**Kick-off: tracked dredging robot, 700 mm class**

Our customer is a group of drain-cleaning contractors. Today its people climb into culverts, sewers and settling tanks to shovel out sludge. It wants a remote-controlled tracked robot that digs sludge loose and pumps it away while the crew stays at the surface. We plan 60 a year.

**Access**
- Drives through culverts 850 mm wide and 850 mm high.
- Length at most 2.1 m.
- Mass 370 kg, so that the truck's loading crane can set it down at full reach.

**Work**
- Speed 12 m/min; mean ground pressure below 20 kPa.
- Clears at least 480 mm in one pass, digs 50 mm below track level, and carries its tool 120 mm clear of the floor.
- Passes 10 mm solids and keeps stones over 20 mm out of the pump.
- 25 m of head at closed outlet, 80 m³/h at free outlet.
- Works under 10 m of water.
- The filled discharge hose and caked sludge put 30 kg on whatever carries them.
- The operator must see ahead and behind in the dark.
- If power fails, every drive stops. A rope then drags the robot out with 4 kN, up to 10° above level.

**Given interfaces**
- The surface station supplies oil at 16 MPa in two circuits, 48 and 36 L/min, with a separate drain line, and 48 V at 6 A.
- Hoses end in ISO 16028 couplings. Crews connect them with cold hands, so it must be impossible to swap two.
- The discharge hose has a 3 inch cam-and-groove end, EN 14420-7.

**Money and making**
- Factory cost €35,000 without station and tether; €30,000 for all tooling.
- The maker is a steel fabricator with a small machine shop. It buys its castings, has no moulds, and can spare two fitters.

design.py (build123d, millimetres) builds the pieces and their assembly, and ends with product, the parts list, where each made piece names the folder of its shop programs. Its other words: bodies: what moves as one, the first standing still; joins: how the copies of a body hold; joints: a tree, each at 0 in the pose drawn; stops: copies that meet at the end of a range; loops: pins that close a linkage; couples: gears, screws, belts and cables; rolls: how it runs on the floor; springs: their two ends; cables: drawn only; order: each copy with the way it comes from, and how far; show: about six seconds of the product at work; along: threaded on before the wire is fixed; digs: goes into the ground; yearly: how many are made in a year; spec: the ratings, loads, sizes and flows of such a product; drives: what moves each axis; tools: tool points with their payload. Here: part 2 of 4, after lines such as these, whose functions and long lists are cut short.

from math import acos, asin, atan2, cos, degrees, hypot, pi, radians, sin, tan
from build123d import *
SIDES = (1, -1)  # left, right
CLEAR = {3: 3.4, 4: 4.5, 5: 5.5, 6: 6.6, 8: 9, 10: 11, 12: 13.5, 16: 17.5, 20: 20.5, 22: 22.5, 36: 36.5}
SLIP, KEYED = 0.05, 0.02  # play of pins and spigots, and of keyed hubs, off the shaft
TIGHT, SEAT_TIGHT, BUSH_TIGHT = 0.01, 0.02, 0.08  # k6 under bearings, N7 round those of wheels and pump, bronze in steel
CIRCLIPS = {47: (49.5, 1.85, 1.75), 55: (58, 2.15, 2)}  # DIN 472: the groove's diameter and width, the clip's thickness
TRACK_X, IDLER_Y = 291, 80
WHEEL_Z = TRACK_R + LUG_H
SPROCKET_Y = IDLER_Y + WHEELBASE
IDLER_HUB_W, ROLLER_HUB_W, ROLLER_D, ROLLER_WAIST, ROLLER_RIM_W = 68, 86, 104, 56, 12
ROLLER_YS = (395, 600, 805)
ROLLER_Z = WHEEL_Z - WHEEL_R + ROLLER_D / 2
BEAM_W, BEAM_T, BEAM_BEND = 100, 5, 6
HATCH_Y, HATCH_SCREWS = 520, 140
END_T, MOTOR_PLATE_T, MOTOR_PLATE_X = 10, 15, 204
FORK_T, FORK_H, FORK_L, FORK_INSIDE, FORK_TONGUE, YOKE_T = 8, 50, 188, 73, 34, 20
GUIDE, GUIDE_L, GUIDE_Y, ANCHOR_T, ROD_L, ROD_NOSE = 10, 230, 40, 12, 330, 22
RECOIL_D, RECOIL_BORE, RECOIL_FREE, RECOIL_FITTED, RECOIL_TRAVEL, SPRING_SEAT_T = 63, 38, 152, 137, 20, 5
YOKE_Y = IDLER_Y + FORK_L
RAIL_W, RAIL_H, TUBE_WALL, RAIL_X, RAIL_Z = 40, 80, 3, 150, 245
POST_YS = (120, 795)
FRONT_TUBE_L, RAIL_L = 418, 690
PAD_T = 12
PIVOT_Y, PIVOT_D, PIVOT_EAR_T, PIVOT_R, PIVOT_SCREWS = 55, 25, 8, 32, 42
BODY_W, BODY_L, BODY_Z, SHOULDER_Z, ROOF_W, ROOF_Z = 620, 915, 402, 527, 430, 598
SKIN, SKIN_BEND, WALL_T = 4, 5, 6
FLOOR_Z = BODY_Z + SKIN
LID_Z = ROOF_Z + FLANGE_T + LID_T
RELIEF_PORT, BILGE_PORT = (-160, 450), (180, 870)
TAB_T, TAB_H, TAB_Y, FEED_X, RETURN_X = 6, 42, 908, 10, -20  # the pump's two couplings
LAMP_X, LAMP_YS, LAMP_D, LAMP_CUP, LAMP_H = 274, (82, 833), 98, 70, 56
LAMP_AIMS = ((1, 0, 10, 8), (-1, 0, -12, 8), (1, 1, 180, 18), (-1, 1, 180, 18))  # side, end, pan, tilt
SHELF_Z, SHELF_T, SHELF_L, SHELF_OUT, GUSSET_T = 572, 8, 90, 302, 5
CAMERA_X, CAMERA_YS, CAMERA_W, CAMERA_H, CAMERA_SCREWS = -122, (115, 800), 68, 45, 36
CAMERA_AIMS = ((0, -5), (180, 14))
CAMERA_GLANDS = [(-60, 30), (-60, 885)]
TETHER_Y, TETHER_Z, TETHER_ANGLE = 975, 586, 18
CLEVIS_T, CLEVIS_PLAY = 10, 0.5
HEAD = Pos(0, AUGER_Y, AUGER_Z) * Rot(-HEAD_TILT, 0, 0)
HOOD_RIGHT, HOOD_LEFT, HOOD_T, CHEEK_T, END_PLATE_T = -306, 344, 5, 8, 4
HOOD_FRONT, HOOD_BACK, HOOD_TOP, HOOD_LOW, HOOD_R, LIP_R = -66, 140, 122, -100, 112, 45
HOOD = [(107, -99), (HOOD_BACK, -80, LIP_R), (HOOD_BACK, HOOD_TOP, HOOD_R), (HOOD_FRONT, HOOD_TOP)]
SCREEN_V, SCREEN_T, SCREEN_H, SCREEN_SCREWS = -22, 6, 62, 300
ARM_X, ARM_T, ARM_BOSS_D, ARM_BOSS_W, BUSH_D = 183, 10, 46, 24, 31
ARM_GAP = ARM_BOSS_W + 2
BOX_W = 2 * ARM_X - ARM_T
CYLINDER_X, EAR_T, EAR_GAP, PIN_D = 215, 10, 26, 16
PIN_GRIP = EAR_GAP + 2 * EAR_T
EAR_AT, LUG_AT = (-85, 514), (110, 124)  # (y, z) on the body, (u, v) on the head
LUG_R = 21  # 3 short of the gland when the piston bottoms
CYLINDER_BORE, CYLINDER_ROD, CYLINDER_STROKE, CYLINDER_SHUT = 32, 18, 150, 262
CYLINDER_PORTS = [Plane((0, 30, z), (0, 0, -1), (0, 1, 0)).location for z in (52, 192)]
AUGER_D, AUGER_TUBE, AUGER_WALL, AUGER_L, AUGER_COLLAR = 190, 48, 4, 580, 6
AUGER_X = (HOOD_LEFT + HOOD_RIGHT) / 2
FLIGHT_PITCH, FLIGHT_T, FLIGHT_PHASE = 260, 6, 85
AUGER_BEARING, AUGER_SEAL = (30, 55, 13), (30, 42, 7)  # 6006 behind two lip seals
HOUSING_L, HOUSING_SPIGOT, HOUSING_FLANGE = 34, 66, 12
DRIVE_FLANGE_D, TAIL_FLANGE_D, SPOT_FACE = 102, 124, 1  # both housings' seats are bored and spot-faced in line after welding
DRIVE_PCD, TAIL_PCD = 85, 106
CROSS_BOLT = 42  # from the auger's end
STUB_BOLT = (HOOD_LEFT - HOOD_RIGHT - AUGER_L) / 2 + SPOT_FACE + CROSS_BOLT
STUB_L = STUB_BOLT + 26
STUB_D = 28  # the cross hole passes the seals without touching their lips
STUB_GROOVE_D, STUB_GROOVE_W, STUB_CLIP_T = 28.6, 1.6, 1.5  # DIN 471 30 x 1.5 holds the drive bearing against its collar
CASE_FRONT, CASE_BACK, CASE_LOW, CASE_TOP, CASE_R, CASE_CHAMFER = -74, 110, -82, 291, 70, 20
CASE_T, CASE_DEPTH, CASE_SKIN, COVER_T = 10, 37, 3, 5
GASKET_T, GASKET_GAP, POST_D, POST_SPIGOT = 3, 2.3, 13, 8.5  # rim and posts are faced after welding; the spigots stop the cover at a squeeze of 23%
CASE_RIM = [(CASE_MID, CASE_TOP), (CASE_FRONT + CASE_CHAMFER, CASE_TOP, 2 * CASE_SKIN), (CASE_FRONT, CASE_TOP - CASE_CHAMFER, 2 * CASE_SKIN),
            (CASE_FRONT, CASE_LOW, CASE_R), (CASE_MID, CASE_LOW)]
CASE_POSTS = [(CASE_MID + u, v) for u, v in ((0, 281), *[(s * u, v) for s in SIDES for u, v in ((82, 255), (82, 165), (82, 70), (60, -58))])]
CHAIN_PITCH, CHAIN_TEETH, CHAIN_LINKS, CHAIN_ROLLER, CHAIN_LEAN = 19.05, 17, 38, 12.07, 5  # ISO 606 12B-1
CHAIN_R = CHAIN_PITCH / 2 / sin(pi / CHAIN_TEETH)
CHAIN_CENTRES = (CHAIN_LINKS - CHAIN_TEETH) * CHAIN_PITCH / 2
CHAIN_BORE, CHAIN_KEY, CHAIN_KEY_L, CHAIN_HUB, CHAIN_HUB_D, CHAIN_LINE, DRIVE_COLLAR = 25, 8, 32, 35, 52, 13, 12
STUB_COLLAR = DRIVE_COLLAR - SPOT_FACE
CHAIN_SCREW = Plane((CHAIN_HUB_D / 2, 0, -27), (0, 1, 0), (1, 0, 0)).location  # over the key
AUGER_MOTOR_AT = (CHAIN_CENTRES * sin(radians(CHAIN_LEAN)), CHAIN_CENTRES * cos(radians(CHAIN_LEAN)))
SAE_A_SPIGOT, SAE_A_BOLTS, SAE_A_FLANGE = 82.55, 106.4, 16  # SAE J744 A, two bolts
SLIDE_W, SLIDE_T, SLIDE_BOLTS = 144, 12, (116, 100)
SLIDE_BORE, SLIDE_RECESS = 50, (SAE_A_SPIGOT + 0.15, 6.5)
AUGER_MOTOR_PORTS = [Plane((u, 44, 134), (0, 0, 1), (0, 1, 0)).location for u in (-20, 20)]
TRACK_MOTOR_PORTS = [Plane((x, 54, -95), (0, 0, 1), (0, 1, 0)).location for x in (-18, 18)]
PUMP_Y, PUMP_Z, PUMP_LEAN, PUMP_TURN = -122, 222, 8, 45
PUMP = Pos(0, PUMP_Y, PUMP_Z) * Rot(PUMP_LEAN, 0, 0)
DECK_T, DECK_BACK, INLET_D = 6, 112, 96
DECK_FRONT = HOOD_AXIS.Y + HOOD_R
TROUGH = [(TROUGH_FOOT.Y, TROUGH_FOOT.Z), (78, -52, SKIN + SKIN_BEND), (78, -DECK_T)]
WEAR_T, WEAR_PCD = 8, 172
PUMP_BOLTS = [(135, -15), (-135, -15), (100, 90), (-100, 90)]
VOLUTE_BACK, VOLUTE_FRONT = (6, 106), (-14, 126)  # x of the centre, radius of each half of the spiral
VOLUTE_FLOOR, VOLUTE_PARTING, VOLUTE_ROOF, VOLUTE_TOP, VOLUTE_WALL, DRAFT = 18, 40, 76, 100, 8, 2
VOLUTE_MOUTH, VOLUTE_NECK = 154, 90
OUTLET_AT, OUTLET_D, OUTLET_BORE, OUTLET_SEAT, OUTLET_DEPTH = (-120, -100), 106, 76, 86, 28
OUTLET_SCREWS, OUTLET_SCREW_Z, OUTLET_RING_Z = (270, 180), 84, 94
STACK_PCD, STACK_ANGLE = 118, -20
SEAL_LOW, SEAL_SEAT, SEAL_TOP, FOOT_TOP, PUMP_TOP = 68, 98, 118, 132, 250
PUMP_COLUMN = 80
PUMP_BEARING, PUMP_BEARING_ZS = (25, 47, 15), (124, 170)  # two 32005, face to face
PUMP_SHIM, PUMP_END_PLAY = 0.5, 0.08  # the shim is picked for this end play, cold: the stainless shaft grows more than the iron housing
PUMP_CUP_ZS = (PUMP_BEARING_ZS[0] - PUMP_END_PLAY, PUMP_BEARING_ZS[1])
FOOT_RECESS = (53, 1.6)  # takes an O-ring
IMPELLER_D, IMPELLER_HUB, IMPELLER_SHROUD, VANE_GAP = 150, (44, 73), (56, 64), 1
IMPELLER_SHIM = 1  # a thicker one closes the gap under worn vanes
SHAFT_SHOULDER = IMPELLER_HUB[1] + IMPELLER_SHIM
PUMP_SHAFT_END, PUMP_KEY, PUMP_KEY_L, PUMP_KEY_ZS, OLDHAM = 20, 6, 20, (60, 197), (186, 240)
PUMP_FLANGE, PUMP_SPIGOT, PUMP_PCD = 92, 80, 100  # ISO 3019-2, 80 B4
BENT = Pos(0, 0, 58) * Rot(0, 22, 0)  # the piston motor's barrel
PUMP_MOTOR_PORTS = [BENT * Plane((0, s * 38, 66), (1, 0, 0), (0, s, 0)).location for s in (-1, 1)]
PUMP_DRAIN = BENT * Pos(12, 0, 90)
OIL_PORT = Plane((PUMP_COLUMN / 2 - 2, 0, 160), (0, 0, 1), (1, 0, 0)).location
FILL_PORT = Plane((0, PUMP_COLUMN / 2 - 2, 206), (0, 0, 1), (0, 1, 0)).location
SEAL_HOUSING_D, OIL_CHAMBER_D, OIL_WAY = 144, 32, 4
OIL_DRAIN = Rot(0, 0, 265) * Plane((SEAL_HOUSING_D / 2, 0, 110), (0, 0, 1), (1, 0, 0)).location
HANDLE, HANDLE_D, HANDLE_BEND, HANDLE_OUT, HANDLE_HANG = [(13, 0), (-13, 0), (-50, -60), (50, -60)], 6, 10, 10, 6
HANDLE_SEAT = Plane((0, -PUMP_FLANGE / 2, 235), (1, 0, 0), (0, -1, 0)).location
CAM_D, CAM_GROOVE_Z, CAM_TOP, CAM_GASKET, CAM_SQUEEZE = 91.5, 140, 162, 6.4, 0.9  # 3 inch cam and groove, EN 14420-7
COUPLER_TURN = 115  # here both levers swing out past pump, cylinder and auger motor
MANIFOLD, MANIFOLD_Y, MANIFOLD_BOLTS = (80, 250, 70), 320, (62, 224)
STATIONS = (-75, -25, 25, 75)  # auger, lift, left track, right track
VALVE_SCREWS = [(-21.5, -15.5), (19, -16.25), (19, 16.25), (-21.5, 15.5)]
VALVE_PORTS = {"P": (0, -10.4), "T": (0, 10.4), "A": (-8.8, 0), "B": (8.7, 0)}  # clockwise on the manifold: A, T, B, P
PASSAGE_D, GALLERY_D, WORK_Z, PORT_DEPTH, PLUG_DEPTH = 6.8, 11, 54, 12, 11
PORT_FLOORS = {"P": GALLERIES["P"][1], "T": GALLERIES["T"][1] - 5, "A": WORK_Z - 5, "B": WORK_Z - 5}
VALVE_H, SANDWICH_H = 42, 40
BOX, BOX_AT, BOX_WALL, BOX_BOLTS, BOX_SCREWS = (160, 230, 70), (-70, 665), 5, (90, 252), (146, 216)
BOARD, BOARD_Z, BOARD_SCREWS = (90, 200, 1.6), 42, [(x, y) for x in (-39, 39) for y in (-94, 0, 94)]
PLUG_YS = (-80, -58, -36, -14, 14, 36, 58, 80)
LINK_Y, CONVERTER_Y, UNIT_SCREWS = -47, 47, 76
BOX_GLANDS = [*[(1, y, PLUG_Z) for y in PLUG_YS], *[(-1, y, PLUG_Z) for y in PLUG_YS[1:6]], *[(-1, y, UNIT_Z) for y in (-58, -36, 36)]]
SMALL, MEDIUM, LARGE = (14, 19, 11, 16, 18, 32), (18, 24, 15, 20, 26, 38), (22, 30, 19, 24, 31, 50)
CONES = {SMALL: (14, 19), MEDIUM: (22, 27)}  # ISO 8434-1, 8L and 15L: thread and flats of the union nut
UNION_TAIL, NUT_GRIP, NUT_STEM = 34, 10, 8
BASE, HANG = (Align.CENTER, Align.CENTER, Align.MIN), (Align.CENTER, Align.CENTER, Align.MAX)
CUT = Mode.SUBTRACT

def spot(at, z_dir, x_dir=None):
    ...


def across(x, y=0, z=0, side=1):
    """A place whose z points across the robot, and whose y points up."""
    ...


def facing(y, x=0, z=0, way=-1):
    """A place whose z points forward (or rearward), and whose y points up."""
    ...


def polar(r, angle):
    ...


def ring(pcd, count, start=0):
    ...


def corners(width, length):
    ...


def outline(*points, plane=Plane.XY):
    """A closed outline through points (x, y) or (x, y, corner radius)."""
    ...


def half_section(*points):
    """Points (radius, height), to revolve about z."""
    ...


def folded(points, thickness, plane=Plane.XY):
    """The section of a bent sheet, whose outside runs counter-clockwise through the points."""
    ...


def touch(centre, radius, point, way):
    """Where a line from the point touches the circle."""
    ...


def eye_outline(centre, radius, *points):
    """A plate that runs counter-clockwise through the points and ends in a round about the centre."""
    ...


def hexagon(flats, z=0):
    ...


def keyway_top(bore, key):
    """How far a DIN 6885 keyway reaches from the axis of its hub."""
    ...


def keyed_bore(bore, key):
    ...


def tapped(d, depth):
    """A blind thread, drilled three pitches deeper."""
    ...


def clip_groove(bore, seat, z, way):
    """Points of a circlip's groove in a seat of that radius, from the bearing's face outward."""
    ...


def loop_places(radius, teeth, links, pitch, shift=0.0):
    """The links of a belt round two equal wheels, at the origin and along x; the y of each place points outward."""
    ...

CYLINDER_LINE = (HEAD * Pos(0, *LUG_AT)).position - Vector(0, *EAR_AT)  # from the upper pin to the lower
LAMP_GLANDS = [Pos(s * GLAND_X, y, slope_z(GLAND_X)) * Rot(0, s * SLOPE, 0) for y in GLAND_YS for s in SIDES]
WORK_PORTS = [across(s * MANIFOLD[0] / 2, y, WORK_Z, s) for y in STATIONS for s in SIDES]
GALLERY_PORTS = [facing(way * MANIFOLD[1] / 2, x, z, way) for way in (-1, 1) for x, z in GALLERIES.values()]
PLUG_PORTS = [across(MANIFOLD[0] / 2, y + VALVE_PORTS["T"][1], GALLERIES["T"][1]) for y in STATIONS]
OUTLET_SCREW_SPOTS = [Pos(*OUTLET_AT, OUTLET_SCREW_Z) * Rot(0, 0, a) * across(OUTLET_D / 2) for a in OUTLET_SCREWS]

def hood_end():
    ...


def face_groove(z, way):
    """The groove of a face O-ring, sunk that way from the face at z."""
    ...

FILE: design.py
def sleeve_section(bore, outside, length, lead=0.5):
    a, b = bore / 2, outside / 2
    return half_section((a + lead, 0), (b - lead, 0), (b, lead), (b, length - lead), (b - lead, length), (a + lead, length), (a, length - lead), (a, lead))


def make_arm_boss():
    with BuildPart() as part:
        revolve(sleeve_section(BUSH_D, ARM_BOSS_D, ARM_BOSS_W))
    return part.part


def make_pivot_bush():
    with BuildPart() as part:
        revolve(sleeve_section(PIVOT_D + 0.1, BUSH_D + BUSH_TIGHT, ARM_BOSS_W + 1))  # pressing closes the bore by 0.06
    return part.part


def make_head_lug():
    with BuildPart() as part:
        extrude(eye_outline(LUG_AT, LUG_R, (40, 118), (60, 50), (130, 50)), EAR_T)
        extrude(hood_end(), EAR_T, mode=CUT)
        with Locations(LUG_AT):
            Hole(PIN_D / 2)
    return part.part


def make_pump_deck():
    with BuildPart() as part:
        extrude(outline((-BOX_W / 2, DECK_FRONT), (BOX_W / 2, DECK_FRONT), (BOX_W / 2, DECK_BACK), (-BOX_W / 2, DECK_BACK)), DECK_T)
        Hole(INLET_D / 2 + 2)
        with Locations(PUMP_BOLTS):
            Hole(CLEAR[10] / 2)
    return part.part


def make_suction_trough():  # leads the sludge from the screen to the pump's eye
    with BuildPart() as part:
        extrude(folded(TROUGH, SKIN, Plane.YZ), BOX_W / 2, both=True)
    return part.part


def case_outline(inset=0):
    front, back, top, cut = CASE_FRONT + inset, CASE_BACK - inset, CASE_TOP - inset, CASE_CHAMFER
    return outline((front, CASE_LOW + inset, CASE_R - inset), (back, CASE_LOW + inset, CASE_R - inset),
                   *[(*p, 2 * CASE_SKIN) for p in ((back, top - cut), (back - cut, top), (front + cut, top), (front, top - cut))])


def case_blank(stock=0):
    with BuildPart() as part:
        with BuildSketch():
            add(case_outline())
            add(outline((50, -74), (HOOD[0][0], HOOD_LOW, 4), (HOOD_BACK, -81, 20), (HOOD_BACK, 60, 60), (100, 110)))  # closes the hood's end
            with Locations(AUGER_MOTOR_AT):
                SlotCenterToCenter(12, 40, rotation=90, mode=CUT)
                with Locations(corners(*SLIDE_BOLTS)):
                    Circle(10 / 2, mode=CUT)
        extrude(amount=CASE_T)
        Hole(HOUSING_SPIGOT / 2 - stock)
        with Locations(ring(DRIVE_PCD, 6)):
            Hole(6 / 2)
    return part.part


def make_case_plate():
    with BuildPart() as part:
        add(case_blank())
        with Locations((0, 0, CASE_T)):
            Cylinder(DRIVE_FLANGE_D / 2 + 0.5, SPOT_FACE, align=HANG, mode=CUT)
    return part.part


def rim_strip(stock=0):
    with BuildPart() as part:
        extrude(folded(CASE_RIM, CASE_SKIN), CASE_DEPTH + stock)
    return part.part


def make_case_rim():
    return rim_strip()


def make_case_post():  # its shoulder seals the gasket round the screw
    foot = -GASKET_GAP - CASE_DEPTH
    with BuildPart() as part:
        revolve(half_section((0, 0), (POST_SPIGOT / 2, 0), (POST_SPIGOT / 2, -GASKET_GAP), (POST_D / 2, -GASKET_GAP), (POST_D / 2, foot), (0, foot)))
        tapped(6, 14)
    return part.part


def make_case_gasket():
    with BuildPart() as part:
        extrude(case_outline(), GASKET_T)
        extrude(case_outline(18), GASKET_T, mode=CUT)
        with Locations(CASE_POSTS):
            Hole(POST_SPIGOT / 2)
    return part.part


def make_case_cover():
    with BuildPart() as part:
        extrude(case_outline(), COVER_T)
        with Locations(CASE_POSTS):
            Hole(CLEAR[6] / 2)
    return part.part


def slide_blank():
    with BuildPart() as part:
        with BuildSketch():
            RectangleRounded(SLIDE_W, SLIDE_W, 10)
            Circle(SLIDE_BORE / 2, mode=CUT)
            with Locations(corners(*SLIDE_BOLTS)):
                SlotCenterToCenter(12, CLEAR[10], rotation=90, mode=CUT)  # the chain is tensioned here
            with Locations(ring(SAE_A_BOLTS, 2)):
                Circle(12 / 2, mode=CUT)
        extrude(amount=SLIDE_T)
    return part.part


def make_motor_slide():
    with BuildPart() as part:
        add(slide_blank())
        with Locations((0, 0, SLIDE_T)):
            Cylinder(SLIDE_RECESS[0] / 2, SLIDE_RECESS[1], align=HANG, mode=CUT)
        revolve(face_groove(0, 1), mode=CUT)
    return part.part


def make_auger_motor():
    with BuildPart() as part:
        extrude(outline((-76, 0, 16), (0, -58, 44), (76, 0, 16), (0, 58, 44)), SAE_A_FLANGE)
        Cylinder(SAE_A_SPIGOT / 2, 6, align=HANG)
        for start, end, size, corner in ((SAE_A_FLANGE, 92, 82, 22), (92, 95, 78, 22), (95, 118, 86, 26), (118, 152, 80, 16)):
            with BuildSketch(Plane.XY.offset(start)):
                RectangleRounded(size, size, corner)
            extrude(amount=end - start)
        fillet(part.edges().group_by(Axis.Z)[-1], 5)
        with Locations((0, 34, 134)):
            Box(68, 20, 28)
        with Locations([across(s * 39, 20, 128, s) for s in SIDES]):
            Box(30, 16, 6, align=BASE)  # cast pads over the oil ways
        with Locations((0, 0, 152)):
            Box(34, 56, 8)
            with Locations(corners(52, 52)):
                Cylinder(6.5, 10)  # the tie bolts' heads
        with Locations(ring(SAE_A_BOLTS, 2)):
            Hole(CLEAR[12] / 2)
        with Locations(AUGER_MOTOR_PORTS):
            tapped(14, PORT_DEPTH)
        Cylinder(16, 80, mode=CUT)
    return part.part


def make_auger_motor_shaft():
    seat, r = -SLIDE_T - DRIVE_COLLAR, CHAIN_BORE / 2
    end = seat - CHAIN_HUB
    with BuildPart() as part:
        revolve(half_section((0, 39.9), (15.95, 39.9), (15.95, seat), (r, seat), (r, end + 0.5), (r - 0.5, end), (0, end)))
        with Locations((r - 0.5, 0, seat - CHAIN_HUB / 2)):
            Box(7, CHAIN_KEY, CHAIN_KEY_L)
    return part.part


def make_chain_sprocket():
    with BuildPart() as part:
        with BuildSketch(Plane.XY.offset(-CHAIN_LINE)):
            Circle(CHAIN_R + 4)
            with PolarLocations(CHAIN_R, CHAIN_TEETH):
                add(outline((-12.4, 0, 6.15), (6, -10.6), (6, 10.6)), mode=CUT)
        extrude(amount=5.5, both=True)
        Cylinder(CHAIN_HUB_D / 2, CHAIN_HUB, align=HANG)
        extrude(keyed_bore(CHAIN_BORE, CHAIN_KEY), -CHAIN_HUB, mode=CUT)
        with Locations(CHAIN_SCREW):
            Cylinder(8 / 2, CHAIN_HUB_D / 2 - keyway_top(CHAIN_BORE, CHAIN_KEY), align=HANG, mode=CUT)
    return part.part


def make_chain():
    with BuildPart() as part:
        with BuildSketch(Plane.XY.offset(6), Plane.XY.offset(-9.5)):
            with Locations((CHAIN_CENTRES / 2, 0)):
                SlotCenterToCenter(CHAIN_CENTRES, 2 * CHAIN_R + 16)
                SlotCenterToCenter(CHAIN_CENTRES, 2 * CHAIN_R - 16, mode=CUT)
        extrude(amount=3.5)
        with Locations(loop_places(CHAIN_R, CHAIN_TEETH, CHAIN_LINKS, CHAIN_PITCH)):
            Cylinder(CHAIN_ROLLER / 2, 12)
    return part.part


def housing_section(flange_d, spigot_l):
    _, outside, floor = AUGER_BEARING
    seat, seal, spigot = outside / 2, AUGER_SEAL[1] / 2, (HOUSING_SPIGOT - SLIP) / 2
    r, lip = flange_d / 2, HOUSING_L - 3
    return half_section((seat + 1, -spigot_l), (spigot - 0.5, -spigot_l), (spigot, 0.5 - spigot_l), (spigot, 0), (r, 0), (r, HOUSING_FLANGE - 1), (r - 1, HOUSING_FLANGE),
                        (34, HOUSING_FLANGE), (34, HOUSING_L - 4), (30, HOUSING_L), (16, HOUSING_L), (16, lip), (seal, lip), (seal, lip - 2 * AUGER_SEAL[2]),
                        (seat - 3, floor + 1), (seat - 3, floor), (seat, floor), *clip_groove(outside, seat, 0, -1), (seat, 1 - spigot_l))


def make_drive_housing():
    with BuildPart() as part:
        revolve(housing_section(DRIVE_FLANGE_D, 7))
        with Locations(ring(DRIVE_PCD, 6)):
            Hole(CLEAR[6] / 2)
    return part.part


def make_tail_housing():
    with BuildPart() as part:
        revolve(housing_section(TAIL_FLANGE_D, CHEEK_T - SPOT_FACE - 1))
        with Locations(ring(TAIL_PCD, 4, 45)):
            Hole(8 / 2)
    return part.part


def stub_end(grooved=False):
    """What both stub shafts have inboard of their collar: the seat of bearing and seals, and the end that slides into the auger."""
    seat, r = (AUGER_BEARING[0] + TIGHT) / 2, (STUB_D - SLIP) / 2
    near, far = AUGER_BEARING[2], AUGER_BEARING[2] + STUB_GROOVE_W
    groove = [(seat, near), (STUB_GROOVE_D / 2, near), (STUB_GROOVE_D / 2, far), (seat, far)] if grooved else []
    return (18, 0), (seat, 0), *groove, (seat, HOUSING_L - 2), (r, HOUSING_L + 1), (r, STUB_L - 3), (r - 1, STUB_L), (0, STUB_L)


def keyseat(radius, z, key, length):
    """The floor of a DIN 6885 A keyseat on the +x side of a shaft."""
    with BuildSketch(across(radius - (3.5 if key == 6 else 4), 0, z)) as sketch:
        SlotOverall(length, key, rotation=90)
    return sketch.sketch


def make_drive_stub():
    r, end = (CHAIN_BORE - KEYED) / 2, -STUB_COLLAR - CHAIN_HUB
    with BuildPart() as part:
        revolve(half_section((0, end), (r - 0.5, end), (r, end + 0.5), (r, -STUB_COLLAR), (18, -STUB_COLLAR), *stub_end(grooved=True)))
        extrude(keyseat(CHAIN_BORE / 2, -STUB_COLLAR - CHAIN_HUB / 2, CHAIN_KEY, CHAIN_KEY_L), 5, mode=CUT)
        with Locations(across(0, 0, STUB_BOLT)):
            Hole(10.2 / 2)
        with Locations(Pos(0, 0, end) * Rot(180, 0, 0)):
            tapped(8, 16)  # for a puller
    return part.part


def make_tail_stub():
    with BuildPart() as part:
        revolve(half_section((0, -4.5), (17.5, -4.5), (18, -4), *stub_end()))
        with Locations(across(0, 0, STUB_BOLT)):
            Hole(13 / 2)  # the auger floats along this stub; the drive bearing locates it
        with Locations(Pos(0, 0, -4.5) * Rot(180, 0, 0)):
            tapped(8, 16)  # for a puller
    return part.part


def make_auger_tube():
    with BuildPart() as part:
        Cylinder(AUGER_TUBE / 2, AUGER_L - 2 * AUGER_COLLAR)
        Hole(AUGER_TUBE / 2 - AUGER_WALL)
        with Locations([across(0, 0, s * (AUGER_L / 2 - CROSS_BOLT)) for s in SIDES]):
            Hole(10.2 / 2)
    return part.part


def hub_blank(stock=0):
    bore, r, end = STUB_D / 2, AUGER_TUBE / 2 - AUGER_WALL - 0.15, CROSS_BOLT + 26
    with BuildPart() as part:
        revolve(half_section((bore + 1, 0), (27, 0), (28, 1), (28, AUGER_COLLAR), (r, AUGER_COLLAR), (r, end - 1), (r - 1, end), (bore - stock, end), (bore - stock, 1 + stock)))
    return part.part


def make_auger_hub():  # its collar keeps fibres off the seals; both hubs are bored in line after welding
    with BuildPart() as part:
        add(hub_blank())
        with Locations(across(0, 0, CROSS_BOLT)):
            Hole(10.2 / 2)
    return part.part


def flight_face(inner, outer, side):
    """Points of a flight's face in a plane through the axis: plate of one thickness is longer along the axis where it is steeper."""
    radii = [inner + (outer - inner) * (k / 6) ** 2 for k in range(7)]
    return [(r, side * FLIGHT_T / 2 * hypot(1, FLIGHT_PITCH / (2 * pi * r))) for r in radii]


def flight(lefthand):
    upper, lower = (flight_face(AUGER_TUBE / 2 + 0.05, AUGER_D / 2, s) for s in SIDES)
    with BuildPart() as part:
        with BuildLine() as path:
            Helix(FLIGHT_PITCH, FLIGHT_PITCH / 2, AUGER_D / 2, lefthand=lefthand)
        with BuildSketch(Plane.XZ):
            with BuildLine():
                Spline(upper)
                Spline(lower)
                Line(upper[0], lower[0])
                Line(upper[-1], lower[-1])
            make_face()
        sweep(path=path.wire(), is_frenet=True)
        Box(2 * AUGER_D, 0.19, 2 * FLIGHT_PITCH, mode=CUT)  # root gap of the butt weld
    return part.part


def make_left_flight():
    return flight(lefthand=False)


def make_right_flight():
    return flight(lefthand=True)


def make_cylinder_barrel():
    bore, rod = CYLINDER_BORE / 2, CYLINDER_ROD / 2 + 0.03
    with BuildPart() as part:
        revolve(half_section((0, 30), (22, 30, 2), (22, 226), (21, 227), (22, 228), (22, 238, 1.5), (0, 238)))
        extrude(Plane.YZ * eye_outline((0, 0), 16, (16, 31), (-16, 31)), EAR_GAP / 2 - 1, both=True)
        with Locations(CYLINDER_PORTS):
            Cylinder(12, 14, align=HANG)
            tapped(14, 10)
        revolve(half_section((0, 40), (bore, 40), (bore, 60 + CYLINDER_STROKE), (rod, 60 + CYLINDER_STROKE), (rod, 240), (0, 240)), mode=CUT)
        with Locations(across(0)):
            Hole(PIN_D / 2)
    return part.part


def make_cylinder_rod():
    piston, rod, top = CYLINDER_BORE / 2 - 0.03, CYLINDER_ROD / 2, 40 - CYLINDER_SHUT
    with BuildPart() as part:
        revolve(half_section((0, top), (piston, top), (piston, top + 20), (rod, top + 20), (rod, 0), (0, 0)))
        extrude(Plane.YZ * eye_outline((0, 0), 16, (-13, -20), (13, -20)), EAR_GAP / 2 - 1, both=True)
        with Locations(across(0)):
            Hole(PIN_D / 2)
    return part.part


# ---------------------------------------------------------------- slurry pump

def volute_plan(inset=0):
    """Two half circles that make the spiral, and the throat that leaves it for the outlet."""
    (back_x, back_r), (front_x, front_r) = VOLUTE_BACK, VOLUTE_FRONT
    back, front, outlet = Vector(back_x, 0), Vector(front_x, 0), Vector(OUTLET_AT)
    reach, r = outlet - front, OUTLET_D / 2
    leave = degrees(atan2(reach.Y, reach.X) + acos((front_r - r) / reach.length))
    tongue = back + Vector(polar(back_r - inset, 200 + 0.7 * inset))
    with BuildSketch() as spiral:
        with BuildLine():
            rear = ThreePointArc(tongue, back + Vector(0, back_r - inset), back + Vector(back_r - inset, 0))
            fore = TangentArc(rear @ 1, front + Vector(polar(front_r - inset, leave)), tangent=(0, -1))
            throat = Line(fore @ 1, outlet + Vector(polar(r - inset, leave)))
            end = TangentArc(throat @ 1, touch(outlet, r - inset, tongue, 1), tangent=throat % 1)
            Line(end @ 1, tongue)
        make_face()
        fillet(spiral.vertices().sort_by_distance(tongue)[0], 6)
    with BuildSketch(Plane.XY.offset(VOLUTE_PARTING)) as sketch:
        add(spiral.sketch)
    return sketch.sketch

def volute_outside(stock=0):
    with BuildPart() as part:
        extrude(volute_plan(), VOLUTE_ROOF - VOLUTE_PARTING)
        draft(part.faces().filter_by(Plane.XY, reverse=True), Plane.XY.offset(VOLUTE_PARTING), DRAFT)
        fillet(part.edges().group_by(Axis.Z)[-1], 16)
        with BuildPart() as lower:
            extrude(volute_plan(), WEAR_T - stock - VOLUTE_PARTING)
            draft(lower.faces().filter_by(Plane.XY, reverse=True), Plane.XY.offset(VOLUTE_PARTING), -DRAFT)
            chamfer(lower.edges().group_by(Axis.Z)[0], 7 + stock)
        with BuildSketch(Plane.XY.offset(VOLUTE_PARTING + 5)):
            with Locations(OUTLET_AT):
                Circle(OUTLET_D / 2 - 0.5)
        extrude(amount=VOLUTE_TOP + stock - VOLUTE_PARTING - 5, taper=DRAFT)
        with BuildSketch(Plane.XY.offset(VOLUTE_ROOF - 1)) as neck:
            Circle(61)
            with Locations(ring(STACK_PCD, 4, STACK_ANGLE)):
                Circle(14)
            fillet([v for v in neck.vertices() if abs(hypot(v.X, v.Y) - 61) < 0.01 and abs(v.Y) > 0.01], 6)
        extrude(amount=VOLUTE_TOP + stock - VOLUTE_ROOF + 1, taper=DRAFT)
        roof = part.faces().filter_by(Plane.XY).filter_by_position(Axis.Z, VOLUTE_ROOF - 1, VOLUTE_ROOF + 1).sort_by(SortBy.AREA)[-1]
        fillet(roof.inner_wires()[0].edges(), 4)
    return part.part


def volute_passage():
    with BuildPart() as part:
        extrude(Pos(0, 0, VOLUTE_FLOOR - VOLUTE_PARTING) * volute_plan(VOLUTE_WALL), VOLUTE_ROOF - VOLUTE_WALL - VOLUTE_FLOOR, dir=(0, 0, 1))
        fillet(part.edges().group_by(Axis.Z)[-1], 10)
        fillet(part.edges().group_by(Axis.Z)[0], 4)
        with Locations((0, 0, -20)):
            Cylinder(VOLUTE_MOUTH / 2, VOLUTE_PARTING + 20, align=BASE)
        with Locations((*OUTLET_AT, VOLUTE_PARTING)):
            Cylinder(OUTLET_BORE / 2, VOLUTE_TOP - VOLUTE_PARTING + 5, align=BASE)
    return part.part


def seat_section(d, top, depth):
    return half_section((0, top), (d / 2 + 1, top), (d / 2, top - 1), (d / 2, top - depth), (0, top - depth))


def make_volute():
    with BuildPart() as part:
        add(volute_outside())
        add(volute_passage(), mode=CUT)
        revolve(seat_section(VOLUTE_NECK, VOLUTE_TOP, 40), mode=CUT)
        revolve(Pos(*OUTLET_AT) * seat_section(OUTLET_SEAT, VOLUTE_TOP, OUTLET_DEPTH), Axis((*OUTLET_AT, 0), (0, 0, 1)), mode=CUT)
        with Locations([(x, y, VOLUTE_TOP) for x, y in ring(STACK_PCD, 4, STACK_ANGLE)]):
            tapped(8, 16)
        with Locations(ring(WEAR_PCD, 4, 45)):
            Cylinder(8 / 2, VOLUTE_FLOOR + 4, align=BASE, mode=CUT)
        with Locations(OUTLET_SCREW_SPOTS):
            Cylinder(8 / 2, 14, align=HANG, mode=CUT)
    return part.part


def make_wear_plate():
    with BuildPart() as part:
        extrude(outline((-70, -100, 30), (70, -100, 30), (156, -20, 20), (114, 106, 16), (-114, 106, 16), (-156, -20, 20)), WEAR_T)
        Hole(INLET_D / 2)
        with Locations(PUMP_BOLTS):
            Hole(CLEAR[10] / 2)
        with Locations([Pos(x, y) * Rot(180, 0, 0) for x, y in ring(WEAR_PCD, 4, 45)]):
            CounterSinkHole(CLEAR[8] / 2, 18 / 2, counter_sink_angle=90)
    return part.part


def impeller_casting(stock=0):
    (low, high), (under, over), r = IMPELLER_HUB, IMPELLER_SHROUD, IMPELLER_D / 2
    with BuildPart() as part:
        revolve(half_section((0, low - stock), (18, low - stock), (19, under, 4), (r - 0.3, under), (r, over), (20, over, 3), (19.5, high + stock), (0, high + stock)))
        for angle in (0, 120, 240):
            sections = []
            for z, thick in ((WEAR_T + VANE_GAP - stock, 6), (under + 1, 9)):
                with BuildSketch(Plane.XY.offset(z), mode=Mode.PRIVATE) as vane:
                    SlotArc(Edge.make_three_point_arc(polar(38, angle), polar(53, angle + 42), polar(r - 7.5, angle + 80)), thick)
                sections.append(vane.sketch)
            loft(sections)
        shroud = part.faces().filter_by(Plane.XY).filter_by_position(Axis.Z, under - 1, under + 1)[0]
        fillet([edge for root in shroud.inner_wires() if len(root.edges()) > 1 for edge in root.edges()], 2)
    return part.part


def make_impeller():
    with BuildPart() as part:
        add(impeller_casting())
        revolve(seat_section(PUMP_SHAFT_END, IMPELLER_HUB[1], 5), mode=CUT)
        extrude(keyed_bore(PUMP_SHAFT_END, PUMP_KEY), VOLUTE_TOP, mode=CUT)
    return part.part


def make_pump_shaft():
    low, high, end, seat = IMPELLER_HUB[0], SHAFT_SHOULDER, (PUMP_SHAFT_END - KEYED) / 2, (PUMP_BEARING[0] + TIGHT) / 2
    collar, top = (PUMP_BEARING_ZS[0] + PUMP_BEARING[2], PUMP_BEARING_ZS[1]), OLDHAM[0] + 23
    with BuildPart() as part:
        revolve(half_section((0, low - 22), (4.8, low - 22), (6, low - 20.8), (6, low - 2), (4.7, low - 2), (4.7, low + 2), (end - 0.5, low + 2), (end, low + 2.5),
                             (end, high), (seat - 0.7, high), (seat, high + 2), (seat, collar[0]), (15, collar[0]), (15, collar[1]), (seat, collar[1]),
                             (seat, OLDHAM[0] - 0.5), (seat - 0.5, OLDHAM[0]), (end, OLDHAM[0]), (end, top - 0.5), (end - 0.5, top), (0, top)))
        for z in PUMP_KEY_ZS:
            extrude(keyseat(PUMP_SHAFT_END / 2, z, PUMP_KEY, PUMP_KEY_L), 5, mode=CUT)
    return part.part


def make_impeller_shim():
    return plain_ring(PUMP_SHAFT_END + 0.3, 38, IMPELLER_SHIM)


def make_shaft_coupling():  # its slider takes up the offset between motor and pump; hubs and slider are drawn as one
    length = OLDHAM[1] - OLDHAM[0]
    with BuildPart() as part:
        revolve(sleeve_section(PUMP_SHAFT_END, 38, length))
        extrude(keyed_bore(PUMP_SHAFT_END, PUMP_KEY), length, mode=CUT)
    return part.part


def make_seal_housing():
    low, up, top = (VOLUTE_NECK - SLIP) / 2, (PUMP_BEARING[1] - SLIP) / 2, PUMP_CUP_ZS[0] - PUMP_SHIM
    r, chamber = SEAL_HOUSING_D / 2, OIL_CHAMBER_D / 2
    with BuildPart() as part:
        revolve(half_section((30, SEAL_LOW), (low - 1, SEAL_LOW), (low, SEAL_LOW + 2), (low, 84), (low - 2.4, 84), (low - 2.4, 88), (low, 88), (low, VOLUTE_TOP),
                             (r - 2, VOLUTE_TOP), (r, VOLUTE_TOP + 2), (r, SEAL_TOP - 3), (r - 3, SEAL_TOP), (up, SEAL_TOP), (up, top - 0.5), (up - 0.5, top),
                             (19, top), (18.5, top - 0.5), (18.5, SEAL_TOP - 2), (chamber, SEAL_TOP - 4), (chamber, SEAL_SEAT + 8), (20, SEAL_SEAT + 8), (20, SEAL_SEAT + 1),
                             (21, SEAL_SEAT), (27, SEAL_SEAT)))
        with Locations(ring(STACK_PCD, 4, STACK_ANGLE)):
            Hole(CLEAR[8] / 2, PUMP_TOP)
        with Locations(OIL_DRAIN):
            Hole(OIL_WAY / 2, r - chamber + 1)
            tapped(8, 10)
    return part.part


def pump_housing_casting(stock=0):
    low, top = SEAL_TOP - 2 * stock, PUMP_TOP + 2 * stock
    with BuildPart() as part:
        with BuildSketch(Plane.XY.offset(top)):
            RectangleRounded(PUMP_FLANGE, PUMP_FLANGE, 8)
        extrude(amount=229 - top)
        with BuildSketch(Plane.XY.offset(229)):
            RectangleRounded(PUMP_FLANGE, PUMP_FLANGE, 8)
        with BuildSketch(Plane.XY.offset(219)):
            RectangleRounded(PUMP_COLUMN, PUMP_COLUMN, 18)
        loft()
        with BuildSketch(Plane.XY.offset(FOOT_TOP)):
            RectangleRounded(PUMP_COLUMN, PUMP_COLUMN, 18)
        extrude(amount=219 - FOOT_TOP)
        revolve(half_section((0, low), (69, low), (69, FOOT_TOP + 2 * stock), (50, FOOT_TOP + 2 * stock), (50, 141), (38, 148), (0, 148)))
    return part.part


def make_pump_housing():
    seat, shoulder, spigot = (PUMP_BEARING[1] - SEAT_TIGHT) / 2, PUMP_BEARING_ZS[1] + PUMP_BEARING[2], PUMP_SPIGOT / 2
    recess, floor = FOOT_RECESS[0] / 2, SEAL_TOP + FOOT_RECESS[1]
    with BuildPart() as part:
        add(pump_housing_casting())
        revolve(half_section((0, SEAL_TOP), (recess, SEAL_TOP), (recess, floor), (seat + 0.5, floor), (seat, floor + 0.5), (seat, shoulder), (20, shoulder), (20, PUMP_TOP - 9),
                             (spigot, PUMP_TOP - 9), (spigot, PUMP_TOP - 1), (spigot + 1, PUMP_TOP), (0, PUMP_TOP)), mode=CUT)
        with Locations([(x, y, FOOT_TOP) for x, y in ring(STACK_PCD, 4, STACK_ANGLE - PUMP_TURN)]):
            Hole(CLEAR[8] / 2, FOOT_TOP - SEAL_TOP)
        with Locations([(x, y, PUMP_TOP) for x, y in ring(PUMP_PCD, 4, 45)]):
            tapped(8, 15)
        with Locations(HANDLE_SEAT):
            tapped(8, 14)
        with Locations(OIL_PORT, FILL_PORT):
            Cylinder(12, 5, align=BASE, mode=CUT)
            Hole(14 / 2, 20)
    return part.part


def make_handle_lug():
    with BuildPart() as part:
        extrude(Plane.YZ * eye_outline((0, HANDLE_OUT), 7.5, (-6, 0), (12, 0)), 7, both=True)
        with Locations(across(0, 0, HANDLE_OUT)):
            Hole(HANDLE_D / 2 + 0.1)
        Cylinder(8 / 2, 12, align=HANG)
    return part.part


def make_pump_handle():
    with BuildPart() as part:
        with BuildLine() as path:
            FilletPolyline(*HANDLE, radius=HANDLE_BEND, close=True)
        with BuildSketch(Plane(path.wire() @ 0, z_dir=path.wire() % 0)):
            Circle(HANDLE_D / 2)
        sweep(path=path.wire())
    return part.part


def make_pump_motor():
    with BuildPart() as part:
        with BuildSketch():
            RectangleRounded(PUMP_FLANGE, PUMP_FLANGE, 8)
            with Locations(ring(PUMP_PCD, 4, 45)):
                Circle(CLEAR[8] / 2, mode=CUT)
        extrude(amount=12)
        r = (PUMP_SPIGOT - SLIP) / 2
        revolve(half_section((0, -8), (r, -8), (r, -6.2), (r - 2, -6.2), (r - 2, -2.8), (r, -2.8), (r, 0), (0, 0)))
        for place, r in ((Pos(0, 0, 12), 38), (Pos(0, 0, 35), 38), (Pos(1, 0, 58) * Rot(0, 11, 0), 39), (BENT * Pos(0, 0, 25), 36), (BENT * Pos(0, 0, 48), 33)):
            with BuildSketch(place):
                Circle(r)
        loft()
        with BuildSketch(BENT * Pos(0, 0, 46)):
            RectangleRounded(72, 68, 18)
        extrude(amount=30)
        with BuildSketch(BENT * Pos(0, 0, 76)):
            RectangleRounded(60, 36, 10)
        extrude(amount=14, taper=10)
        with Locations(BENT * Pos(0, 0, 76)), Locations(corners(48, 49)):
            Cylinder(5, 7, align=BASE)  # the port cap's screws
        with Locations(PUMP_MOTOR_PORTS):
            Cylinder(18, 20, align=HANG)
            Hole(LARGE[0] / 2, PORT_DEPTH)
        with Locations(across(30, 0, 50)):
            Cylinder(11, 13, align=BASE)
        extrude(across(43, 0, 50) * hexagon(17), 6)  # the plug of the second drain port
        with Locations(PUMP_DRAIN):
            tapped(14, PORT_DEPTH)
        Cylinder(12.5, 60, mode=CUT)
    return part.part


def make_pump_motor_shaft():
    r = PUMP_SHAFT_END / 2
    with BuildPart() as part:
        revolve(half_section((0, 29.9), (12.45, 29.9), (12.45, -9.5), (r, -9.5), (r, -38.5), (r - 0.5, -39), (0, -39)))
        with Locations((r - 0.5, 0, -25)):
            Box(PUMP_KEY, PUMP_KEY, 22)
    return part.part


def make_outlet_adapter():
    bore, seat, cam, low = OUTLET_BORE / 2 - 2, (OUTLET_SEAT - 2 * SLIP) / 2, CAM_D / 2, VOLUTE_TOP - OUTLET_DEPTH
    with BuildPart() as part:
        revolve(half_section((bore, low + 1.5), (bore + 1.5, low), (seat - 1, low), (seat, low + 1), (seat, VOLUTE_TOP), (53, VOLUTE_TOP), (53, VOLUTE_TOP + 9), (52, VOLUTE_TOP + 10),
                             (cam, VOLUTE_TOP + 10), (cam, CAM_TOP - 2), (cam - 2, CAM_TOP), (bore + 1.5, CAM_TOP), (bore, CAM_TOP - 1.5)))
        for z, width in ((OUTLET_RING_Z, 4), (OUTLET_SCREW_Z, 8.5)):  # grooves for the O-ring and the set screws
            revolve(half_section((seat - 2.35, z - width / 2), (seat, z - width / 2), (seat, z + width / 2), (seat - 2.35, z + width / 2)), mode=CUT)
        with Locations((0, 0, CAM_GROOVE_Z)):
            Torus(cam + 5, 9.5, mode=CUT)
    return part.part


def make_hose_coupler():
    socket, low, floor = CAM_D / 2 + 0.3, VOLUTE_TOP + 13, CAM_TOP + CAM_GASKET - CAM_SQUEEZE
    with BuildPart() as part:
        revolve(half_section((socket, low), (54, low, 1.5), (54, low + 6), (51, low + 8), (51, 146), (53, 148), (53, 152), (51, 154), (51, 158), (53, 160), (53, 165), (50, 167), (50, 172), (52, 174), (52, 179),
                             (43, 190), (41, 200), (41, 222), (43, 224), (41, 240), (43, 242), (43, 264, 1.5), (38, 264), (38, floor), (socket, floor)))
        with Locations((0, 0, CAM_GROOVE_Z)), PolarLocations(55, 2):
            Box(16, 28, 30)
            with Locations((1, 0, 0)):
                Cylinder(4.5, 34, rotation=(90, 0, 0))  # the heads of the lever's pin
            Box(24, 14, 32, mode=CUT)
    return part.part


def make_coupler_lever():
    with BuildPart() as part:
        with BuildSketch(Plane.XZ):
            Circle(9.5)
            add(outline((4, -4), (14, 4, 6), (16, 45, 20), (10, 78, 2), (4, 77, 2), (8, 45, 20), (5, 14)))
        extrude(amount=7, both=True)
    return part.part


# ---------------------------------------------------------------- valves and electronics

def make_manifold():
    width, length, height = MANIFOLD
    with BuildPart() as part:
        Box(*MANIFOLD, align=BASE)
        with Locations(corners(*MANIFOLD_BOLTS)):
            Hole(CLEAR[8] / 2)
        with Locations(GALLERY_PORTS):
            Hole(GALLERY_D / 2, length / 2)
        for ports, size in ((GALLERY_PORTS[:2], SMALL), (GALLERY_PORTS[2:], MEDIUM)):
            with Locations(ports):
                tapped(size[0], PORT_DEPTH)
        with Locations([(0, y, height) for y in STATIONS]):
            with Locations(VALVE_SCREWS):
                tapped(5, 10)
            for port, at in VALVE_PORTS.items():
                with Locations(at):
                    Hole(PASSAGE_D / 2, height - PORT_FLOORS[port])
        with Locations(WORK_PORTS):
            Hole(PASSAGE_D / 2, width / 2 - VALVE_PORTS["B"][0])
            tapped(14, PORT_DEPTH)
        with Locations(PLUG_PORTS):  # cross drillings from each T port to its gallery
            Hole(PASSAGE_D / 2, width / 2)
            Hole(7 / 2, PLUG_DEPTH + 3)
            Hole(8 / 2, PLUG_DEPTH)  # M8 x 1
    return part.part


def make_valve():
    with BuildPart() as part:
        Box(68, 46, VALVE_H, align=BASE)
        for s in SIDES:
            with Locations(across(s * 34, 0, 23, s)):
                Cylinder(21, 56, align=BASE)  # coil
                Cylinder(13, 70, align=BASE)
            with Locations((s * 54, 0, 40)):
                Box(28, 28, 30, align=BASE)  # plug, EN 175301-803 A
        with Locations(VALVE_SCREWS):
            Hole(CLEAR[5] / 2)
    return part.part


def sandwich_valve():
    with BuildPart() as part:
        Box(90, 46, SANDWICH_H, align=BASE)
        with Locations(VALVE_SCREWS):
            Hole(CLEAR[5] / 2)
        with Locations(*VALVE_PORTS.values()):
            Hole(PASSAGE_D / 2)
    return part.part


def make_relief_valve():
    with BuildPart() as part:
        add(sandwich_valve())
        for end in (across(s * 45, 0, SANDWICH_H / 2, s) for s in SIDES):
            extrude(end * hexagon(22), 26)  # cartridge
            extrude(end * hexagon(10), 40)  # its setting screw
    return part.part


def make_gallery_plug():  # ISO 9974-4
    with BuildPart() as part:
        Cylinder(19 / 2, 5, align=BASE)
        Cylinder(14 / 2, 9, align=HANG)
        extrude(hexagon(6, 5), -7, mode=CUT)
    return part.part


def make_electronics_box():
    width, length, height = BOX
    with BuildPart() as part:
        with BuildSketch():
            RectangleRounded(width, length, 7)
        extrude(amount=height)
        with BuildSketch():
            RectangleRounded(BOX_BOLTS[0] + 24, BOX_BOLTS[1] + 20, 8)
            with Locations(corners(*BOX_BOLTS)):
                Circle(CLEAR[8] / 2, mode=CUT)
        extrude(amount=BOX_WALL)
        with BuildSketch(Plane.XY.offset(BOX_WALL + 3)):
            Rectangle(width - 2 * BOX_WALL, length - 2 * BOX_WALL)
            with Locations(corners(*BOX_SCREWS)):
                Circle(6, mode=CUT)
        extrude(amount=height, mode=CUT)
        with Locations([(x, y, BOARD_Z) for x, y in BOARD_SCREWS]):
            Cylinder(3.5, BOARD_Z - 1, align=HANG)
            tapped(3, 8)
        with Locations([(x, y, height) for x, y in corners(*BOX_SCREWS)]):
            tapped(4, 10)
        with Locations([(0, y + s * UNIT_SCREWS / 2, BOX_WALL + 3) for y in (LINK_Y, CONVERTER_Y) for s in SIDES]):
            Hole(4 / 2, 6.5)
        with Locations([across(s * width / 2, y, z, s) for s, y, z in BOX_GLANDS]):
            Hole(12 / 2, BOX_WALL)
    return part.part


def make_box_lid():
    with BuildPart() as part:
        with BuildSketch():
            RectangleRounded(*BOX[:2], 7)
            with Locations(corners(*BOX_SCREWS)):
                Circle(CLEAR[4] / 2, mode=CUT)
        extrude(amount=4)
    return part.part


def potted_unit():
    with BuildPart() as part:
        Box(64, 64, 24, align=BASE)
        Box(24, UNIT_SCREWS + 12, 2.5, align=BASE)
        with GridLocations(0, UNIT_SCREWS, 1, 2):
            Hole(CLEAR[4] / 2)
    return part.part


def make_driver_board():
    with BuildPart() as part:
        Box(*BOARD, align=BASE)
        with Locations(BOARD_SCREWS):
            Hole(3.2 / 2)
    return part.part


def board_plug(poles):
    with BuildPart() as part:
        Box(16, 3.81 * poles + 1.4, 8, align=BASE)
    return part.part


def make_leak_probe():  # its prism hangs beside the pad, 2 above the floor
    with BuildPart() as part:
        Cylinder(4, 10, align=HANG)
        extrude(hexagon(17), 8)
        Cylinder(7, 24, align=BASE)
        with Locations((0, 0, 10)):
            Box(30, 10, 8, align=(Align.MIN, Align.CENTER, Align.MIN))
        with Locations((30, 0, 18)):
            Cylinder(6, 16 + PAD_T, align=HANG)
    return part.part


# ---------------------------------------------------------------- hose fittings

def bend_end(stem, angle, size=SMALL):
    return Pos(size[3], 0, stem) * Rot(0, angle, 0) * Pos(-size[3], 0, 0)


def mouth(stem, angle, size=SMALL):
    """Where the hose leaves a fitting's ferrule."""
    return bend_end(stem, angle, size) * Pos(0, 0, size[2] + size[5])


def hose_end(stem, angle, size=SMALL, tee=0, bulkhead=False):
    """A stud, a steel tube that is bent by the angle, and a crimped ferrule; a tee has a second one so many degrees round, a bulkhead fitting a cone for a union nut behind the wall."""
    thread, flats, tube, bend, ferrule, length = size
    with BuildPart() as part:
        extrude(hexagon(27 if bulkhead else flats), 7)
        extrude(hexagon(flats, stem - 13), 11)
        Cylinder(tube / 2, stem + (bend if tee else 0), align=BASE)
        if bulkhead:
            Cylinder(10, 20, align=HANG)
            Cylinder(CONES[size][0] / 2, UNION_TAIL, align=HANG)
        else:
            Cylinder(thread / 2, 9, align=HANG)
        if tee:
            with Locations((0, 0, stem + bend)):
                Cylinder(bend + 1, tube + 4)
        elif angle:
            with BuildSketch(Plane.XY.offset(stem)):
                Circle(tube / 2)
            revolve(axis=Axis((bend, 0, stem), (0, 1, 0)), revolution_arc=angle)
        for turn in {0, tee}:
            with Locations(Rot(0, 0, turn) * bend_end(stem, angle, size)):
                Cylinder(tube / 2, tube, align=BASE)
                with Locations((0, 0, tube)):
                    Cylinder(ferrule / 2, length, align=BASE)
    return part.part


def swivel_end(angle, size=SMALL):
    """A ferrule that is crimped on the bench, with the union nut that goes on a bulkhead fitting's cone."""
    (thread, flats), (_, _, tube, bend, ferrule, length) = CONES[size], size
    with BuildPart() as part:
        extrude(hexagon(flats, -NUT_GRIP), NUT_GRIP + 5)
        Cylinder(thread / 2, NUT_GRIP, align=HANG, mode=CUT)
        Cylinder(tube / 2, NUT_STEM, align=BASE)
        if angle:
            with BuildSketch(Plane.XY.offset(NUT_STEM)):
                Circle(tube / 2)
            revolve(axis=Axis((bend, 0, NUT_STEM), (0, 1, 0)), revolution_arc=angle)
        with Locations(bend_end(NUT_STEM, angle, size)):
            Cylinder(tube / 2, tube, align=BASE)
            with Locations((0, 0, tube)):
                Cylinder(ferrule / 2, length, align=BASE)
    return part.part


def make_oil_compensator():  # it closes the pump's oil line inside the body, and takes the oil's growth with heat
    thread, flats = CONES[SMALL]
    with BuildPart() as part:
        extrude(hexagon(flats, -NUT_GRIP), NUT_GRIP + NUT_STEM)
        Cylinder(thread / 2, NUT_GRIP, align=HANG, mode=CUT)
        revolve(half_section((0, NUT_STEM), (22, NUT_STEM, 6), (22, 72, 6), (0, 72)))
    return part.part


def wall_coupling(thread, flats, nose, tail_d, tail):
    """The fixed half of a quick coupling or plug, for a hole in a wall."""
    r = nose / 2
    with BuildPart() as part:
        revolve(half_section((0, 0), (r, 0), (r, 22), (r - 2, 24), (r, 26), (r, 34), (r - 2, 36), (0, 36)))
        Cylinder(thread / 2, 20, align=HANG)
        Cylinder(tail_d / 2, tail, align=HANG)
        extrude(hexagon(flats), 10)
    return part.part


# ---------------------------------------------------------------- standard parts

def hex_bolt(d, length):  # ISO 4017
    flats, high = {8: (13, 5.3), 10: (16, 6.4), 12: (18, 7.5)}[d]
    with BuildPart() as part:
        extrude(hexagon(flats), high)
        Cylinder(d / 2, length, align=HANG)
    return part.part


def cap_screw(d, length):  # ISO 4762
    head, key = {3: (5.5, 2.5), 4: (7, 3), 5: (8.5, 4), 6: (10, 5), 8: (13, 6), 12: (18, 10)}[d]
    with BuildPart() as part:
        Cylinder(head / 2, d, align=BASE)
        Cylinder(d / 2, length, align=HANG)
        extrude(hexagon(key, d), -0.55 * d, mode=CUT)
    return part.part


def button_screw(d, length):  # ISO 7380
    r, high = 0.875 * d, 0.55 * d
    with BuildPart() as part:
        revolve(half_section((0, -length), (d / 2, -length), (d / 2, 0), (r, 0), (r, high, 0.85 * high), (0, high)))
        extrude(hexagon({6: 4, 8: 5}[d], high), -0.35 * d, mode=CUT)
    return part.part


def countersunk_screw(d, length):  # ISO 10642
    with BuildPart() as part:
        revolve(half_section((0, -length), (d / 2, -length), (d / 2, -0.62 * d), (1.12 * d, 0), (0, 0)))
        extrude(hexagon({8: 5, 10: 6}[d]), -0.44 * d, mode=CUT)
    return part.part


def set_screw(d, length):  # ISO 4026
    with BuildPart() as part:
        Cylinder(d / 2, length, align=HANG)
        extrude(hexagon(d / 2), -d / 2, mode=CUT)
    return part.part


def make_tension_rod():
    with BuildPart() as part:
        Cylinder(16 / 2, ROD_L, align=HANG)
    return part.part


def nut(d, flats, high, collar=0):
    with BuildPart() as part:
        extrude(hexagon(flats), high)
        Cylinder(0.45 * flats, high + collar, align=BASE)
        Hole(d / 2)
    return part.part


def plain_ring(bore, outside, width):
    with BuildPart() as part:
        Cylinder(outside / 2, width, align=BASE)
        Hole(bore / 2)
    return part.part


def inner_ring(bore, outside, width):
    return plain_ring(bore, bore + 0.32 * (outside - bore), width)


def outer_ring(bore, outside, width):
    return plain_ring(bore + 0.32 * (outside - bore) + 0.1, outside, width)


def o_ring(bore, cord):
    with BuildPart() as part:
        Torus((bore + cord) / 2, cord / 2)
    return part.part


def shaft_key(radius, key, high, length):  # DIN 6885 A
    with BuildPart() as part:
        extrude(keyseat(radius, 0, key, length), high)
    return part.part


def make_clip():  # DIN 6799, 12
    with BuildPart() as part:
        with BuildSketch():
            Circle(11.5)
            Circle(6, mode=CUT)
            Rectangle(12, 10.2, align=(Align.MIN, Align.CENTER), mode=CUT)
        extrude(amount=1.3)
    return part.part


def circlip(bore):  # DIN 472
    d, _, thick = CIRCLIPS[bore]
    eyes = [polar(d / 2 - 3.3, s * 28) for s in SIDES]
    with BuildPart() as part:
        with BuildSketch():
            Circle(d / 2)
            with Locations((1, 0)):
                Circle(d / 2 - 3.5, mode=CUT)
            add(outline((0, 0), polar(d, -28), polar(d, 28)), mode=CUT)
            with Locations(eyes):
                Circle(3.1)
                Circle(1.25, mode=CUT)
        extrude(amount=thick)
    return part.part


def make_stub_circlip():  # DIN 471
    r = STUB_GROOVE_D / 2
    with BuildPart() as part:
        with BuildSketch():
            with Locations((-0.7, 0)):
                Circle(r + 2.8)
            add(outline((0, 0), polar(2 * r, -12), polar(2 * r, 12)), mode=CUT)
            with Locations([polar(r + 2, s * 12) for s in SIDES]):
                Circle(2.5)
                Circle(1, mode=CUT)
            Circle(r, mode=CUT)
        extrude(amount=STUB_CLIP_T)
    return part.part


def make_weld_stud():  # ISO 13918 PT, M6 x 12
    with BuildPart() as part:
        Cylinder(7.5 / 2, 0.8, align=BASE)
        Cylinder(6 / 2, 12, align=BASE)
    return part.part


def make_gland():  # M12 x 1.5
    with BuildPart() as part:
        revolve(half_section((0, -8), (6, -8), (6, 5.5), (8.35, 5.5), (8.35, 17), (6, 22), (0, 22)))
        extrude(hexagon(15), 3.5)
        Hole(2.6)
    return part.part


# ---------------------------------------------------------------- places

def up(z):
    return Pos(0, 0, z)


def on_head(x, u=0, v=0, side=1):
    return HEAD * across(x, u, v, side)


FLIP = Rot(180, 0, 0)
SPROCKETS = [across(s * TRACK_X, SPROCKET_Y, WHEEL_Z, s) * Rot(0, 0, -90) for s in SIDES]
TRACK_MOTORS = [across(s * MOTOR_PLATE_X, SPROCKET_Y, WHEEL_Z, s) * Rot(0, 0, s * 90) for s in SIDES]
IDLERS = [across(s * TRACK_X, IDLER_Y, WHEEL_Z) for s in SIDES]
ROLLERS = [across(s * TRACK_X, y, ROLLER_Z) for s in SIDES for y in ROLLER_YS]
WHEEL_ENDS = [place * end * up(width / 2) for places, width in ((IDLERS, IDLER_HUB_W), (ROLLERS, ROLLER_HUB_W)) for place in places for end in (Pos(), FLIP)]
ROLLER_ENDS = [place * end * up(BEAM_W / 2) for place in ROLLERS for end in (Pos(), FLIP)]
IDLER_AXLES = [across(s * TRACK_X, IDLER_Y, WHEEL_Z, -s) for s in SIDES]
YOKES = [facing(YOKE_Y, s * TRACK_X, WHEEL_Z, 1) for s in SIDES]
SPRING_SEATS = [p * up(YOKE_T + SPRING_SEAT_T) * end for p in YOKES for end in (Pos(), up(RECOIL_FITTED) * FLIP)]
TUBE_ENDS = [*[across(s * FRONT_TUBE_L / 2, POST_YS[0], RAIL_Z, s) for s in SIDES], *[facing(POST_YS[0] + RAIL_W / 2 + RAIL_L, s * RAIL_X, RAIL_Z, 1) for s in SIDES]]
PIVOTS = [across(s * (ARM_X - ARM_GAP / 2 - PIVOT_EAR_T), PIVOT_Y, RAIL_Z, -s) for s in SIDES]
POSTS = [(s * RAIL_X, y) for y in POST_YS for s in SIDES]
HATCH_BOLTS = [across(s * (TRACK_X + BEAM_W / 2), HATCH_Y + a * HATCH_SCREWS / 2, WHEEL_Z, s) for s in SIDES for a in SIDES]

STIRRUPS = [Pos(s * LAMP_X, LAMP_YS[end], SHELF_Z) * Rot(0, 0, pan) for s, end, pan, _ in LAMP_AIMS]
LAMPS = [place * up(LAMP_H) * Rot(90 - aim[3], 0, 0) for place, aim in zip(STIRRUPS, LAMP_AIMS)]
CRADLES = [Pos(CAMERA_X, y, LID_Z) * Rot(0, 0, pan) for y, (pan, _) in zip(CAMERA_YS, CAMERA_AIMS)]
CAMERAS = [place * up(CAMERA_H) * Rot(90 - tilt, 0, 0) for place, (_, tilt) in zip(CRADLES, CAMERA_AIMS)]
CRADLE_STUDS = [Pos(CAMERA_X + s * CAMERA_SCREWS / 2, y, LID_Z) for y in CAMERA_YS for s in SIDES]
BODY_GLANDS = LAMP_GLANDS + [Pos(x, y, ROOF_Z) for x, y in CAMERA_GLANDS]
TETHER_ARM = Pos(0, TETHER_Y, TETHER_Z) * Rot(0, 0, TETHER_ANGLE)
TETHER_PIN = Pos(0, TETHER_Y, TETHER_Z + CLEVIS_PLAY + CLEVIS_T)
TABS = [facing(TAB_Y, FEED_X, ROOF_Z + TAB_H, 1), facing(TAB_Y, RETURN_X, BODY_Z - TAB_H, 1) * Rot(0, 0, 180)]

VALVE_BLOCK = Pos(0, MANIFOLD_Y, FLOOR_Z + PAD_T)
VALVES = [VALVE_BLOCK * Pos(0, y, MANIFOLD[2] + SANDWICH_H) for y in STATIONS]
ELECTRONICS = Pos(*BOX_AT, FLOOR_Z + PAD_T)
PROBE = Pos(-150, 170, FLOOR_Z + PAD_T)
FLOOR_PADS = [VALVE_BLOCK * Pos(*p) for p in corners(*MANIFOLD_BOLTS)] + [ELECTRONICS * Pos(*p) for p in corners(*BOX_BOLTS)] + [PROBE]
BOX_ENTRIES = [ELECTRONICS * across(s * BOX[0] / 2, y, z, s) for s, y, z in BOX_GLANDS]
PLUGS = [(1, y) for y in PLUG_YS] + [(-1, PLUG_YS[k]) for k in (1, 2, 3, 4, 6)]  # eight coils, four lamps, supply
BILGE = Pos(*BILGE_PORT, BODY_Z) * FLIP

SCREEN_SPOTS = [HEAD * facing(HOOD_BACK, s * SCREEN_SCREWS / 2, SCREEN_V) for s in SIDES]
AUGER = on_head(AUGER_X) * Rot(0, 0, -CHAIN_LEAN + 180)
DRIVE_SEAT_X, TAIL_SEAT_X = HOOD_RIGHT - SPOT_FACE, HOOD_LEFT + SPOT_FACE
DRIVE_END, TAIL_END = AUGER * up(DRIVE_SEAT_X - AUGER_X), AUGER * up(TAIL_SEAT_X - AUGER_X) * FLIP
AUGER_MOTOR = on_head(HOOD_RIGHT + SLIDE_T, *AUGER_MOTOR_AT)
AUGER_SHAFT = AUGER_MOTOR * Rot(0, 0, -CHAIN_LEAN)

CHAIN_SPROCKETS = [DRIVE_END * up(-STUB_COLLAR), AUGER_SHAFT * up(-SLIDE_T - DRIVE_COLLAR)]
CROSS_BOLTS = [AUGER * across(0, 0, s * (AUGER_L / 2 - CROSS_BOLT)) for s in (-1, 1)]
CASE_OPEN = HOOD_RIGHT - CASE_T - CASE_DEPTH
COVER_X = CASE_OPEN - GASKET_GAP
EAR_XS = [s * CYLINDER_X + x for s in SIDES for x in (EAR_GAP / 2, -EAR_GAP / 2 - EAR_T)]
BARRELS = [spot((s * CYLINDER_X, *EAR_AT), CYLINDER_LINE, (1, 0, 0)) for s in SIDES]
CYLINDER_PINS = [place * across(s * (CYLINDER_X + PIN_GRIP / 2), *at, s) for place, at in ((Pos(), EAR_AT), (HEAD, LUG_AT)) for s in SIDES]
COLUMN = PUMP * Rot(0, 0, PUMP_TURN)
PUMP_MOTOR = COLUMN * up(PUMP_TOP)
HANDLE_EYE = COLUMN * HANDLE_SEAT * up(HANDLE_OUT)
OUTLET = PUMP * Pos(*OUTLET_AT) * Rot(0, 0, COUPLER_TURN)

STRAIGHT_ENDS = [VALVE_BLOCK * p for p in WORK_PORTS] + [motor * p for motor in TRACK_MOTORS for p in TRACK_MOTOR_PORTS]
MAIN_ENDS = [VALVE_BLOCK * p * Rot(0, 0, 180) for p in GALLERY_PORTS[2:]]
ELBOWS = [*[AUGER_MOTOR * p * Rot(0, 0, 20) for p in AUGER_MOTOR_PORTS], PUMP_MOTOR * PUMP_DRAIN * Rot(0, 0, -5), COLUMN * OIL_PORT * Rot(0, 0, 100),
          BARRELS[1] * CYLINDER_PORTS[1] * Rot(0, 0, -20), VALVE_BLOCK * GALLERY_PORTS[0] * Rot(0, 0, 160)]
